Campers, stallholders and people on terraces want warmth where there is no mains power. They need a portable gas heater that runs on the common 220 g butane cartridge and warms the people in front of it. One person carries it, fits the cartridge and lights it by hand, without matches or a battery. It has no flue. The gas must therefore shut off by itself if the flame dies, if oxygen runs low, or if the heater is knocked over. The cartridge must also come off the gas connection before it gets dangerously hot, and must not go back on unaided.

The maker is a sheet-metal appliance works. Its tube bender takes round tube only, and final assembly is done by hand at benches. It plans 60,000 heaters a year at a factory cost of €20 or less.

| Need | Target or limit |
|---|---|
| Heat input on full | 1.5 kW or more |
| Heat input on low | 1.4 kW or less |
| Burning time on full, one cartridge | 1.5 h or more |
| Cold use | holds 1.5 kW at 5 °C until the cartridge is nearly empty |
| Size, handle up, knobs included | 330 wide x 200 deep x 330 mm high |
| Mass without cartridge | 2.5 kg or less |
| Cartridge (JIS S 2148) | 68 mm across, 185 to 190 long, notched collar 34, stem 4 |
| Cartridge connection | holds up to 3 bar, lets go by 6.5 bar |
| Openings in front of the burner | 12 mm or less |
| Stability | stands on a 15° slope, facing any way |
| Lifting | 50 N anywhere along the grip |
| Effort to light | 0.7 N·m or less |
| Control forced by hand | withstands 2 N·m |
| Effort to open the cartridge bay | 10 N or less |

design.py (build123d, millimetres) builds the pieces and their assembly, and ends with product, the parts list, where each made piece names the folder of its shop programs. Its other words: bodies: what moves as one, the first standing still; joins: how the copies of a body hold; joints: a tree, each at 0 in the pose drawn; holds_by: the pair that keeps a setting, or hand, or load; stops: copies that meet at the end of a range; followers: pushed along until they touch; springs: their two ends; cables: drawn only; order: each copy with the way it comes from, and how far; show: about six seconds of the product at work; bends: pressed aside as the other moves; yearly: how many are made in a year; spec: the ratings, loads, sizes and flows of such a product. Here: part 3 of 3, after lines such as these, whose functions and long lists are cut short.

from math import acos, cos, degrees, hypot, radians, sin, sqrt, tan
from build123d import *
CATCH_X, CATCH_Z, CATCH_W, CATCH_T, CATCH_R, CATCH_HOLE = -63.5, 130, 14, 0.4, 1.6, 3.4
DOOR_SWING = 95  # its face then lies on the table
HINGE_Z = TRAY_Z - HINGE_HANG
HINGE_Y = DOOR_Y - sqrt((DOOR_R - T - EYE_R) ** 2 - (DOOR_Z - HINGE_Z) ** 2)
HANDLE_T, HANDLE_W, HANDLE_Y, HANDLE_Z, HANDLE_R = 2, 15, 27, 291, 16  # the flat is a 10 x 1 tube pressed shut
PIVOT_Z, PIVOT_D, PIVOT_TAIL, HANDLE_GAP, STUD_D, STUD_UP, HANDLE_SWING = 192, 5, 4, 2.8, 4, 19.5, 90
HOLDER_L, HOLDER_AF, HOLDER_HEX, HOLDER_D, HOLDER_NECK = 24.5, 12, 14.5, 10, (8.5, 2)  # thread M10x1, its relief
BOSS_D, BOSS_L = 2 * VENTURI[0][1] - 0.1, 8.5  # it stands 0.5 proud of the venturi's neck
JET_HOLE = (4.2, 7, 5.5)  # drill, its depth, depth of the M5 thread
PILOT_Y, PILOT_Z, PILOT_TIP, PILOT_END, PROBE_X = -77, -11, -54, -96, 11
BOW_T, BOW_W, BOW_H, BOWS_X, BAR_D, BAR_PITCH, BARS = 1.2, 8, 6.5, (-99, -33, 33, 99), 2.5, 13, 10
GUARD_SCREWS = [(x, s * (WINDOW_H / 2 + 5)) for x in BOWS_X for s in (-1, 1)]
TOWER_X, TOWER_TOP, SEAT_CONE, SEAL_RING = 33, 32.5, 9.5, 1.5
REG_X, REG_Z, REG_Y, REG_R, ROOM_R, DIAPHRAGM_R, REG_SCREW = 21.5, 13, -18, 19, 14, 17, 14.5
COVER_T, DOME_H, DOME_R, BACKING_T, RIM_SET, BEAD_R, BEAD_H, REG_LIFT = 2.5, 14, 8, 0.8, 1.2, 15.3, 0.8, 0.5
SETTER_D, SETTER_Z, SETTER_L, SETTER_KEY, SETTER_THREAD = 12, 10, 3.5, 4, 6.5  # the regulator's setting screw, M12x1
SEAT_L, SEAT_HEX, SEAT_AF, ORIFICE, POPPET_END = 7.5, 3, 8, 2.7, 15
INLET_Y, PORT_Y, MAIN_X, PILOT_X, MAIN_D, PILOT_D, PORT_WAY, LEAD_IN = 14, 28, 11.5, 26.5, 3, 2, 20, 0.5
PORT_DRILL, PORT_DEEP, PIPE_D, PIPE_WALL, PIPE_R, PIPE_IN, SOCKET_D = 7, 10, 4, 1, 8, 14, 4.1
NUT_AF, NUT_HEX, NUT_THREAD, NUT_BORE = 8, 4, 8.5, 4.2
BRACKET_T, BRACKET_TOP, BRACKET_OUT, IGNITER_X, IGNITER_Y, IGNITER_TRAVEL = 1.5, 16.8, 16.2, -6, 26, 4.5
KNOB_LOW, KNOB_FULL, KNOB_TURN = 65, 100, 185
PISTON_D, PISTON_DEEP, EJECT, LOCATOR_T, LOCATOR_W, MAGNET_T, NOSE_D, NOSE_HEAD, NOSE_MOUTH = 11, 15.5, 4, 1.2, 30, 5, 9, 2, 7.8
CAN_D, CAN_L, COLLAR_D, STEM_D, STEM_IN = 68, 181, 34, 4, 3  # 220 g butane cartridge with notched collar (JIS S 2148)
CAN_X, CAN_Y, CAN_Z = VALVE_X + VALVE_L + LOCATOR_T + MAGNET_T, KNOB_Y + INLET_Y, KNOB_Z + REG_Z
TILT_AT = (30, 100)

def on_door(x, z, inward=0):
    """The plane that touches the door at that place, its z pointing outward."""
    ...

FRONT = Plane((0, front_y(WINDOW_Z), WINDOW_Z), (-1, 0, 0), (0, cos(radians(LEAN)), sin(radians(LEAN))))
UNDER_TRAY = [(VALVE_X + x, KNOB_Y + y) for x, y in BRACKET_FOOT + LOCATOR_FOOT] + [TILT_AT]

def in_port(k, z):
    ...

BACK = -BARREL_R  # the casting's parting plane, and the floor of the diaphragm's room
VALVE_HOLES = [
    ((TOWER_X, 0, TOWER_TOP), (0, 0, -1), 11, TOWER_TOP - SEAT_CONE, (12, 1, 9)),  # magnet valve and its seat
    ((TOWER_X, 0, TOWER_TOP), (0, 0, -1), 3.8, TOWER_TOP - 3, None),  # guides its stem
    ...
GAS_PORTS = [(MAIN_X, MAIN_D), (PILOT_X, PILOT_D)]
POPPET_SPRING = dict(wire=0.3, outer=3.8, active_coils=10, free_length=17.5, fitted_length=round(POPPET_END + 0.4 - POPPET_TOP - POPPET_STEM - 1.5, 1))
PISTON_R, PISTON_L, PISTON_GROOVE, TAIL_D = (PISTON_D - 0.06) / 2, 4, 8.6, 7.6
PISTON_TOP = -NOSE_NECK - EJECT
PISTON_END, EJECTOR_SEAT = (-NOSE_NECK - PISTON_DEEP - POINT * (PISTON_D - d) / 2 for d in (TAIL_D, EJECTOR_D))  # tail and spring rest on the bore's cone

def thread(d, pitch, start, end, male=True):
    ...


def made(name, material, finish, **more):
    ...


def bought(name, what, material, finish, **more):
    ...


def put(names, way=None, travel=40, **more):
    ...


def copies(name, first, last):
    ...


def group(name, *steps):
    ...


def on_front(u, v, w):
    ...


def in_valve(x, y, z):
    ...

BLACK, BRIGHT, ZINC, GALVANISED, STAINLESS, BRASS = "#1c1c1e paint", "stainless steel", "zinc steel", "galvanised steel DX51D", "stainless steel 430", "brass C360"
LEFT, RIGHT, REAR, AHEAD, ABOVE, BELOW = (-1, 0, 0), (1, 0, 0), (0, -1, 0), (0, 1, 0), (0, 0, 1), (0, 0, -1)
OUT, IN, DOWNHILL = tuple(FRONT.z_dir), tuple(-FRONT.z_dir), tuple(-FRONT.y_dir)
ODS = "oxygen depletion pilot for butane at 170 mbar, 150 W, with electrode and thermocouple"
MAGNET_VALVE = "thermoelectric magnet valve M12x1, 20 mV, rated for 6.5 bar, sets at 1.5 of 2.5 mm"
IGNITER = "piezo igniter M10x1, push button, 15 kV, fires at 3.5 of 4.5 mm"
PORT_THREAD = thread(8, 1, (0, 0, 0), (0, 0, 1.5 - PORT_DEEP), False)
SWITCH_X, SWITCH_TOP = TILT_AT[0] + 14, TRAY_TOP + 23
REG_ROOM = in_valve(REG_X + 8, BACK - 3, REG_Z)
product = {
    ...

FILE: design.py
    "pieces": {name: entry for piece in [
        *[made(name, "steel DC01", BLACK) for name in ("Rear cover", "Left side", "Right side", "Front panel", "Tray", "Foot", "Handle arm")],  # heat-resistant powder
        made("Handle", "mild steel S235", BLACK),
        made("Door", "steel DC01", BLACK, set=True),
        made("Door catch", "stainless spring steel 301", BRIGHT, flexible=True),
        *[made(name, GALVANISED, ZINC) for name in ("Heat shield", "Valve bracket", "Locator", "Diaphragm plate", "Cartridge rest")],
        made("Heat conductor", "aluminium 1050-H14", "aluminium"),
        made("Handle rivet", "cold-heading steel C10C", "blackened steel", set=True),
        made("Stop stud", "cold-heading steel C10C", "nickel"),
        *[made(name, STAINLESS, BRIGHT) for name in ("Reflector", "Plenum", "Venturi half", "Baffle")],
        made("Guard bow", "steel DC01", "chrome"),
        made("Guard bar", "mild steel S235", "chrome"),
        *[made(name, "copper", "copper") for name in ("Main pipe", "Pilot pipe")],
        made("Jet boss", BRASS, "brass", threads=[thread(HOLDER_D, 1, (0, 0, 0), (0, 0, BOSS_L), False)]),
        made("Jet holder", BRASS, "brass", threads=[PORT_THREAD, thread(5, 0.8, (0, 0, -HOLDER_L), (0, 0, JET_HOLE[2] - HOLDER_L), False),
                                                    thread(HOLDER_D, 1, (0, 0, -HOLDER_L), (0, 0, -HOLDER_HEX - HOLDER_NECK[1]))]),
        made("Tube nut", BRASS, "brass", threads=[thread(8, 1, (0, 0, 0), (0, 0, NUT_THREAD - 1.5))]),
        made("Valve body", "aluminium A380", "aluminium", threads=[thread(t[0], t[1], at, Vector(at) + Vector(along) * t[2], False) for at, along, _, _, t in VALVE_HOLES if t]
             + [thread(8, 1, (x, PORT_Y, 0), (x, PORT_Y - PORT_DEEP + 1.5, 0), False) for x, _ in GAS_PORTS]),
        *[made(name, BRASS, "brass") for name in ("Spindle", "Plug")],
        made("Igniter cam", "zinc", "zinc"),
        made("Regulator cover", "aluminium A380", "aluminium", threads=[thread(SETTER_D, 1, (0, 0, DOME_H), (0, 0, DOME_H - SETTER_THREAD), False)]),
        made("Setting screw", BRASS, "brass", threads=[thread(SETTER_D, 1, (0, 0, 0), (0, 0, SETTER_L))]),
        made("Diaphragm", "rubber NBR", "black rubber"),
        *[made(name, "stainless steel 304", BRIGHT) for name in ("Regulator spring", "Poppet spring", "Plug spring")],
        made("Ejector spring", "spring steel", "steel"),  # music wire
        made("Return spring", "spring steel", "steel", flexible=True),  # music wire
        made("Regulator seat", BRASS, "brass", threads=[thread(6, 0.75, (0, 0, -SEAT_L), (0, 0, -1.2))]),
        made("Poppet", "brass C260", "brass"),
        made("Inlet nose", BRASS, "brass"),
        made("Knob", "PA6", "#242426 plastic"),
        made("Bezel", "PA6", "#262a2a plastic"),
        bought("Burner plate", "perforated ceramic burner plate 130 x 90 x 12", "cordierite ceramic", "#e6dcc8 ceramic", grams=130),
        bought("Plate gasket", "ceramic fibre gasket 130 x 90 x 1.5, 1260 C", "ceramic fibre felt", "white felt", grams=1),
        bought("Pilot burner", ODS, "stainless steel 304", BRIGHT, grams=24, threads=[thread(8, 1, (0, PILOT_END, PILOT_Z), (0, PILOT_END + PORT_DEEP - 1.5, PILOT_Z), False)]),
        bought("Spark electrode", ODS, "alumina ceramic", "white glazed ceramic", grams=3),
        bought("Thermocouple", ODS, "copper", "copper", grams=6),
        bought("Jet", "gas jet M5, 0.40 mm", "brass", "brass", grams=1.3, threads=[thread(5, 0.8, (0, 0, -4), (0, 0, 0))]),
        bought("Olive", "compression olive for 4 mm tube", "brass", "brass", grams=0.5),
        bought("Sealing ring", "flat sealing ring DIN 7603 12 x 15.5 x 1.5, copper, for M12", "copper", "copper", grams=1),
        bought("Ring magnet", "ring magnet 30 x 10 x 5, magnetised along, neodymium", "neodymium magnet", "nickel", grams=23.6),  # N42
        bought("Magnet valve", MAGNET_VALVE, "brass", "brass", grams=16, threads=[thread(12, 1, (0, 0, -8.5), (0, 0, 0))]),
        bought("Magnet plunger", MAGNET_VALVE, "stainless steel 430", BRIGHT, grams=2),
        bought("Igniter", IGNITER, "glass-filled pa6", "black plastic", grams=8, threads=[thread(10, 1, (0, 0, -10), (0, 0, 10))]),
        bought("Igniter button", IGNITER, "pa6", "red plastic", grams=1),
        bought("Igniter nut", IGNITER, "zinc steel", ZINC, grams=1.6, threads=[thread(10, 1, (0, 0, 0), (0, 0, 3), False)]),
        bought("Tilt switch", "ball tilt switch for a thermocouple circuit, opens at 45 degrees", "brass", "nickel", grams=8),
        bought("Cartridge", "butane cartridge 220 g, 68 x 185, notched collar", "steel", "#d8b820 paint", grams=330, prop=True),
        bought("Catch rivet", "steel blind rivet 3.2 x 4, dome, black, grip 0.5 to 1.5", "mild steel", "blackened steel", grams=0.5, set=True),
        {"Washer": {"bought": "ISO7089 M5", "finish": "blackened steel"}, "Wave washer": {"bought": "DIN137 M5"}},
        *[{name: {"bought": f"ORING {size}", "material": "rubber NBR"}} for name, size in (("Spindle seal", "9.5x1.5"), ("Poppet seal", "1.8x1"), ("Stem seal", "3.7x1.5"), ("Nose seal", "8.5x1.5"))],
        *[{f"{name} screw": {"bought": "ISO7045 M3x6"}} for name in ("Valve", "Locator")],
        {"Regulator screw": {"bought": "ISO7045 M3x8"}, "Spindle clip": {"bought": "DIN6799 5"}, "Conductor rivet": {"bought": "RIVET 3x1.6", "material": "stainless steel 304", "finish": BRIGHT}},
        {name: {"bought": size, "material": "stainless steel 304", "finish": BRIGHT} for name, size in (("Burner screw", "ISO7045 M3x6"), ("Burner nut", "ISO4032 M3"))},
        *[{f"{name} screw": {"bought": "TAPPING 2.9x6.5", "finish": "blackened steel"}} for name in ("Cover", "Side", "Front", "Reflector")],
        *[{f"{name} screw": {"bought": "TAPPING 2.9x6.5"}} for name in ("Guard", "Foot", "Tray", "Bezel")],
    ] for name, entry in piece.items()},
    "bodies": {
        "frame": ["Tray-1"],
        "door": ["Door-1", "Door catch-1", "Catch rivet-1"],
        "handle": ["Handle-1", "Handle arm-1", "Handle arm-2", "Stop stud-1", "Stop stud-2"],
        "knob": ["Spindle-1", "Spindle seal-1", "Spindle clip-1", "Plug-1", "Plug spring-1", "Igniter cam-1", "Knob-1"],
        "button": ["Igniter button-1"],
        "plunger": ["Magnet plunger-1"],
        "poppet": ["Poppet-1", "Poppet seal-1"],
        "nose": ["Inlet nose-1", "Stem seal-1", "Nose seal-1", "Cartridge-1"]},  # once off the magnet, the cartridge's own spring slides it 1.5 further and shuts its valve
    "joins": [
        ["Knob-1", "Spindle-1", "press"], ["Stop stud-1", "Handle arm-1", "press"], ["Stop stud-2", "Handle arm-2", "press"],  # all knurled
        ["Handle arm-1", "Handle-1", "weld"], ["Handle arm-2", "Handle-1", "weld"],  # butt welds
        ["Handle rivet-1", "Left side-1", "stake"], ["Handle rivet-2", "Right side-1", "stake"],
        ["Venturi half-1", "Venturi half-2", "weld"],  # seam welds along the rims
        ["Venturi half-1", "Plenum-1", "weld"], ["Venturi half-2", "Plenum-1", "weld"],  # TIG, all round
        ["Baffle-1", "Plenum-1", "weld"],  # spot welds
        ["Jet boss-1", "Venturi half-1", "solder"], ["Jet boss-1", "Venturi half-2", "solder"],  # silver braze, by torch
        *[[f"Guard bar-{k + 1}", f"Guard bow-{b}", "weld"] for k in range(BARS) for b in range(1, len(BOWS_X) + 1)],  # resistance welds
        *[[f"Olive-{k}", pipe, "crimp"] for k, pipe in enumerate(["Main pipe-1", "Pilot pipe-1"] * 2, 1)],  # the nut closes each olive on its pipe and seats it on the port's cone
        ["Regulator seat-1", "Valve body-1", "glue"],  # anaerobic thread sealant
        ["Ring magnet-1", "Locator-1", "glue"]],  # epoxy

    "joints": [
        {"name": "door", "type": "hinge", "on": "frame", "moves": "door", "at": [0, HINGE_Y, HINGE_Z], "axis": RIGHT, "range": [0, DOOR_SWING], "holds_by": ["Door catch-1", "Heat shield-1"]},
        {"name": "handle", "type": "hinge", "on": "frame", "moves": "handle", "at": [0, HANDLE_Y, PIVOT_Z], "axis": RIGHT, "range": [0, HANDLE_SWING], "holds_by": ["Wave washer-1", "Handle arm-1"]},
        {"name": "knob", "type": "hinge", "on": "frame", "moves": "knob", "at": in_valve(0, 0, 0), "axis": LEFT, "range": [0, KNOB_TURN], "holds_by": ["Spindle seal-1", "Valve body-1"]},  # up to KNOB_FULL; from beyond, it springs back to there
        {"name": "igniter", "type": "slide", "on": "frame", "moves": "button", "at": in_valve(IGNITER_X, IGNITER_Y, 0), "axis": AHEAD, "range": [0, IGNITER_TRAVEL]},
        {"name": "safety", "type": "slide", "on": "frame", "moves": "plunger", "at": in_valve(TOWER_X, 0, TOWER_TOP), "axis": ABOVE, "range": [0, 2.5]},
        {"name": "regulator", "type": "slide", "on": "frame", "moves": "poppet", "at": in_valve(REG_X, BACK, REG_Z), "axis": REAR, "range": [0, REG_LIFT], "holds_by": "load"},
        {"name": "eject", "type": "slide", "on": "frame", "moves": "nose", "at": [CAN_X, CAN_Y, CAN_Z], "axis": RIGHT, "range": [0, EJECT], "holds_by": ["Ring magnet-1", "Cartridge-1"]}],
    "stops": [
        {"joint": "knob", "at": 0, "between": ["Igniter cam-1", "Valve bracket-1"]}, {"joint": "knob", "at": KNOB_TURN, "between": ["Igniter cam-1", "Valve bracket-1"]},
        {"joint": "handle", "at": 0, "between": ["Stop stud-1", "Left side-1"]}, {"joint": "handle", "at": HANDLE_SWING, "between": ["Stop stud-1", "Left side-1"]},
        {"joint": "eject", "at": 0, "between": ["Inlet nose-1", "Valve body-1"]}, {"joint": "eject", "at": EJECT, "between": ["Inlet nose-1", "Locator-1"]}],
    "followers": [
        {"joint": "igniter", "between": ["Igniter button-1", "Igniter cam-1"], "toward": -1},
        {"joint": "safety", "between": ["Magnet plunger-1", "Plug-1"], "toward": -1}],  # while the pilot burns, the thermocouple's current keeps it up
    "bends": [["Door catch-1", "Heat shield-1"], ["Diaphragm-1", "Poppet-1"],
              ["Return spring-1", "Igniter cam-1"]],  # from KNOB_FULL on, the cam's pin takes the free leg along and winds the coil
    "springs": [
        {"copy": "Poppet spring-1", "from": ["frame", in_valve(REG_X, POPPET_END + 0.4, REG_Z)], "to": ["poppet", in_valve(REG_X, POPPET_END + 0.4 - POPPET_SPRING["fitted_length"], REG_Z)]},
        {"copy": "Ejector spring-1", "from": ["frame", [CAN_X + EJECTOR_SEAT, CAN_Y, CAN_Z]], "to": ["nose", [CAN_X + PISTON_TOP - PISTON_L, CAN_Y, CAN_Z]]}],
    "cables": [
        {"d": 2.5, "finish": "white silicone", "through": [  # spark lead
            ["frame", in_valve(IGNITER_X, IGNITER_Y + 42, 0), AHEAD], ["frame", [-100, 100, 32], RIGHT], ["frame", [-30, 104, 34], RIGHT],
            ["frame", on_front(PROBE_X, PILOT_Y - 45, PILOT_Z - 7), list(FRONT.y_dir)], ["frame", on_front(PROBE_X, PILOT_Y - 10, PILOT_Z), list(FRONT.y_dir)]]},
        {"d": 2, "finish": "copper", "through": [  # thermocouple to tilt switch
            ["frame", on_front(-PROBE_X, PILOT_Y - 10, PILOT_Z), DOWNHILL], ["frame", [SWITCH_X, TILT_AT[1] + 3, SWITCH_TOP], BELOW]]},
        {"d": 2, "finish": "copper", "through": [  # tilt switch to magnet valve; the pilot pipe is the return
            ["frame", [SWITCH_X, TILT_AT[1] - 3, SWITCH_TOP], ABOVE], ["frame", [20, 82, 44], LEFT], ["frame", [-50, 80, 44], LEFT], ["frame", [-70, 66, 54], REAR],
            ["frame", [-81, 54, 80], ABOVE], ["frame", [-81, 28, 98], REAR], ["frame", in_valve(TOWER_X, 0, TOWER_TOP + SEAL_RING + 8), BELOW]]}],
    "order": [  # tube nuts go on with their pipes, simplified; those at the valve are tightened from above once the front is screwed on, before shield and left side
        group("poppet", put("Poppet-1"), put("Poppet seal-1", REAR)),
        group("nose", put("Inlet nose-1"), put("Stem seal-1", RIGHT), put("Nose seal-1", LEFT)),
        group("locator", put("Locator-1"), put("Ring magnet-1", RIGHT)),
        group("spindle", put("Spindle-1"), put("Spindle seal-1", LEFT)),
        group("bracket", put("Valve bracket-1"), put("Igniter nut-1", LEFT), put("Igniter-1, Igniter button-1", AHEAD, 60), put("Igniter nut-2", AHEAD, 60)),
        group("valve", put("Valve body-1"), put("Poppet spring-1", REAR), put("@poppet", REAR), put("Regulator seat-1", REAR), put("Diaphragm-1", REAR),
              put("Diaphragm plate-1", REAR), put("Regulator spring-1", REAR), put("Regulator cover-1", REAR), put(copies("Regulator screw", 1, 4), REAR), put("Setting screw-1", REAR),
              put("Plug-1", LEFT, 50), put("Plug spring-1", LEFT), put("@spindle", LEFT), put("Sealing ring-1", ABOVE), put("Magnet valve-1, Magnet plunger-1", ABOVE),
              put("Ejector spring-1", RIGHT), put("@nose", RIGHT), put("@locator", RIGHT), put(copies("Locator screw", 1, 2), RIGHT),
              put("@bracket", LEFT, 70), put(copies("Valve screw", 1, 2), LEFT), put("Spindle clip-1", REAR), put("Igniter cam-1", LEFT), put("Return spring-1", LEFT)),
        group("venturi", put("Venturi half-1"), put("Jet boss-1", LEFT), put("Venturi half-2", IN)),
        group("jet", put("Jet holder-1"), put("Jet-1", RIGHT)),
        group("burner", put("Plenum-1"), put("Baffle-1", OUT, 50), put("@venturi", LEFT, 130), put("Heat conductor-1", IN, 8), put(copies("Conductor rivet", 1, 2), OUT)),
        group("guard", put(copies("Guard bow", 1, len(BOWS_X))), put(copies("Guard bar", 1, BARS), OUT)),
        group("main pipe", put("Main pipe-1"), put("Tube nut-1", REAR), put("Olive-1", REAR), put("Tube nut-3", RIGHT), put("Olive-3", RIGHT)),
        group("pilot pipe", put("Pilot pipe-1"), put("Tube nut-2", REAR), put("Olive-2", REAR), put("Tube nut-4", FRONT.y_dir), put("Olive-4", FRONT.y_dir)),
        group("front", put("@burner"), put("Plate gasket-1", OUT), put("Burner plate-1", OUT), put("Reflector-1", OUT),
              put(copies("Burner screw", 1, 4), OUT), put(copies("Burner nut", 1, 4), IN), put("Front panel-1", OUT, 60), put("Pilot burner-1, Spark electrode-1, Thermocouple-1", DOWNHILL, 130),
              put(copies("Reflector screw", 1, 6), OUT), put("@guard", OUT), put(copies("Guard screw", 1, len(GUARD_SCREWS)), OUT),
              put("@jet", LEFT), put("@main pipe", LEFT, 150), put("@pilot pipe", DOWNHILL, 130)),
        group("left", put("Left side-1"), put("Bezel-1", LEFT), put(copies("Bezel screw", 1, 2), RIGHT)),
        group("handle", put("Handle-1"), put("Handle arm-1", LEFT), put("Handle arm-2", RIGHT)),
        group("door", put("Door-1"), put("Door catch-1", AHEAD), put("Catch rivet-1", on_door(0, CATCH_Z).z_dir)),
        put("Tray-1"), put("Foot-1, Foot-2", BELOW), put("Cartridge rest-1", ABOVE), put(copies("Foot screw", 1, 4), ABOVE), put("@valve", ABOVE), put("Tilt switch-1", ABOVE),
        put(copies("Tray screw", 1, len(UNDER_TRAY)), BELOW), put("Right side-1", RIGHT), put(copies("Side screw", 5, 6), RIGHT),
        put("@front", path=[[0, 22, 0], [0, 0, 14], [0, 130, 0]]), put(copies("Front screw", 1, 3) + ", " + copies("Front screw", 7, 8), OUT),
        put("Heat shield-1", path=[[-11, 0, 0], [0, -100, 0]]), put(copies("Side screw", 7, 8), RIGHT),
        put("@left", LEFT, 60), put(copies("Side screw", 1, 4), LEFT), put(copies("Front screw", 4, 6), OUT),
        put("Washer-1", LEFT), put("Washer-2", LEFT), put("Wave washer-1", LEFT), put("Washer-3", RIGHT), put("Washer-4", RIGHT), put("Wave washer-2", RIGHT),
        put("@handle", ABOVE, 100), put("Handle rivet-1", LEFT), put("Handle rivet-2", RIGHT), put("Stop stud-1", LEFT), put("Stop stud-2", RIGHT),
        put("Rear cover-1", path=[[0, -3, 3], [0, -80, 0]]), put(copies("Cover screw", 1, 4), REAR), put(copies("Cover screw", 5, 7), ABOVE, 15),
        put("Knob-1", LEFT), put("Cartridge-1", path=[[7, 0, 0], [0, -3, 5.5], [0, -100, 0]]), put("@door", REAR)],
    "show": [{"move": {"door": DOOR_SWING}, "seconds": 1.2}, {"move": {"door": 0}, "seconds": 1}, {"move": {"knob": KNOB_TURN}, "seconds": 1.2}, {"light": True, "seconds": 0.6},
             {"move": {"knob": KNOB_FULL, "regulator": REG_LIFT / 2}, "seconds": 0.6}, {"move": {"handle": HANDLE_SWING}, "seconds": 0.8}, {"move": {"handle": 0}, "seconds": 0.8}],
    "spec": {
        "watts": 1700, "hot": {"Burner plate-1": 850, "Pilot burner-1": 300},
        "work": [{"drive": "knob", "by": "hand", "out": "igniter", "travel": 4, "newtons": 25}],
        "loads": [{"on": "Handle-1", "newtons": 50, "way": ABOVE, "at": [0, HANDLE_Y, HANDLE_Z]}, {"joint": "knob", "newton_metres": 2}, {"in": "Inlet nose-1", "bar": 6}],
        "flows": [
            {"of": "butane", "bar": 2, "in": [CAN_X - STEM_IN - 2, CAN_Y, CAN_Z], "out": REG_ROOM, "open": {"regulator": 0}, "shut": {"regulator": REG_LIFT}, "bore": 0.8},
            *[{"of": "butane", "bar": 0.17, "in": REG_ROOM, "out": list(in_port(k, -deep)), "open": {"knob": opened, "safety": 2}, "shut": {"knob": 0, "safety": 2}, "bore": 0.4}
              for k, deep, opened in ((2, HOLDER_L - 2, KNOB_FULL), (3, PIPE_IN + 0.5, KNOB_TURN))]]},
}
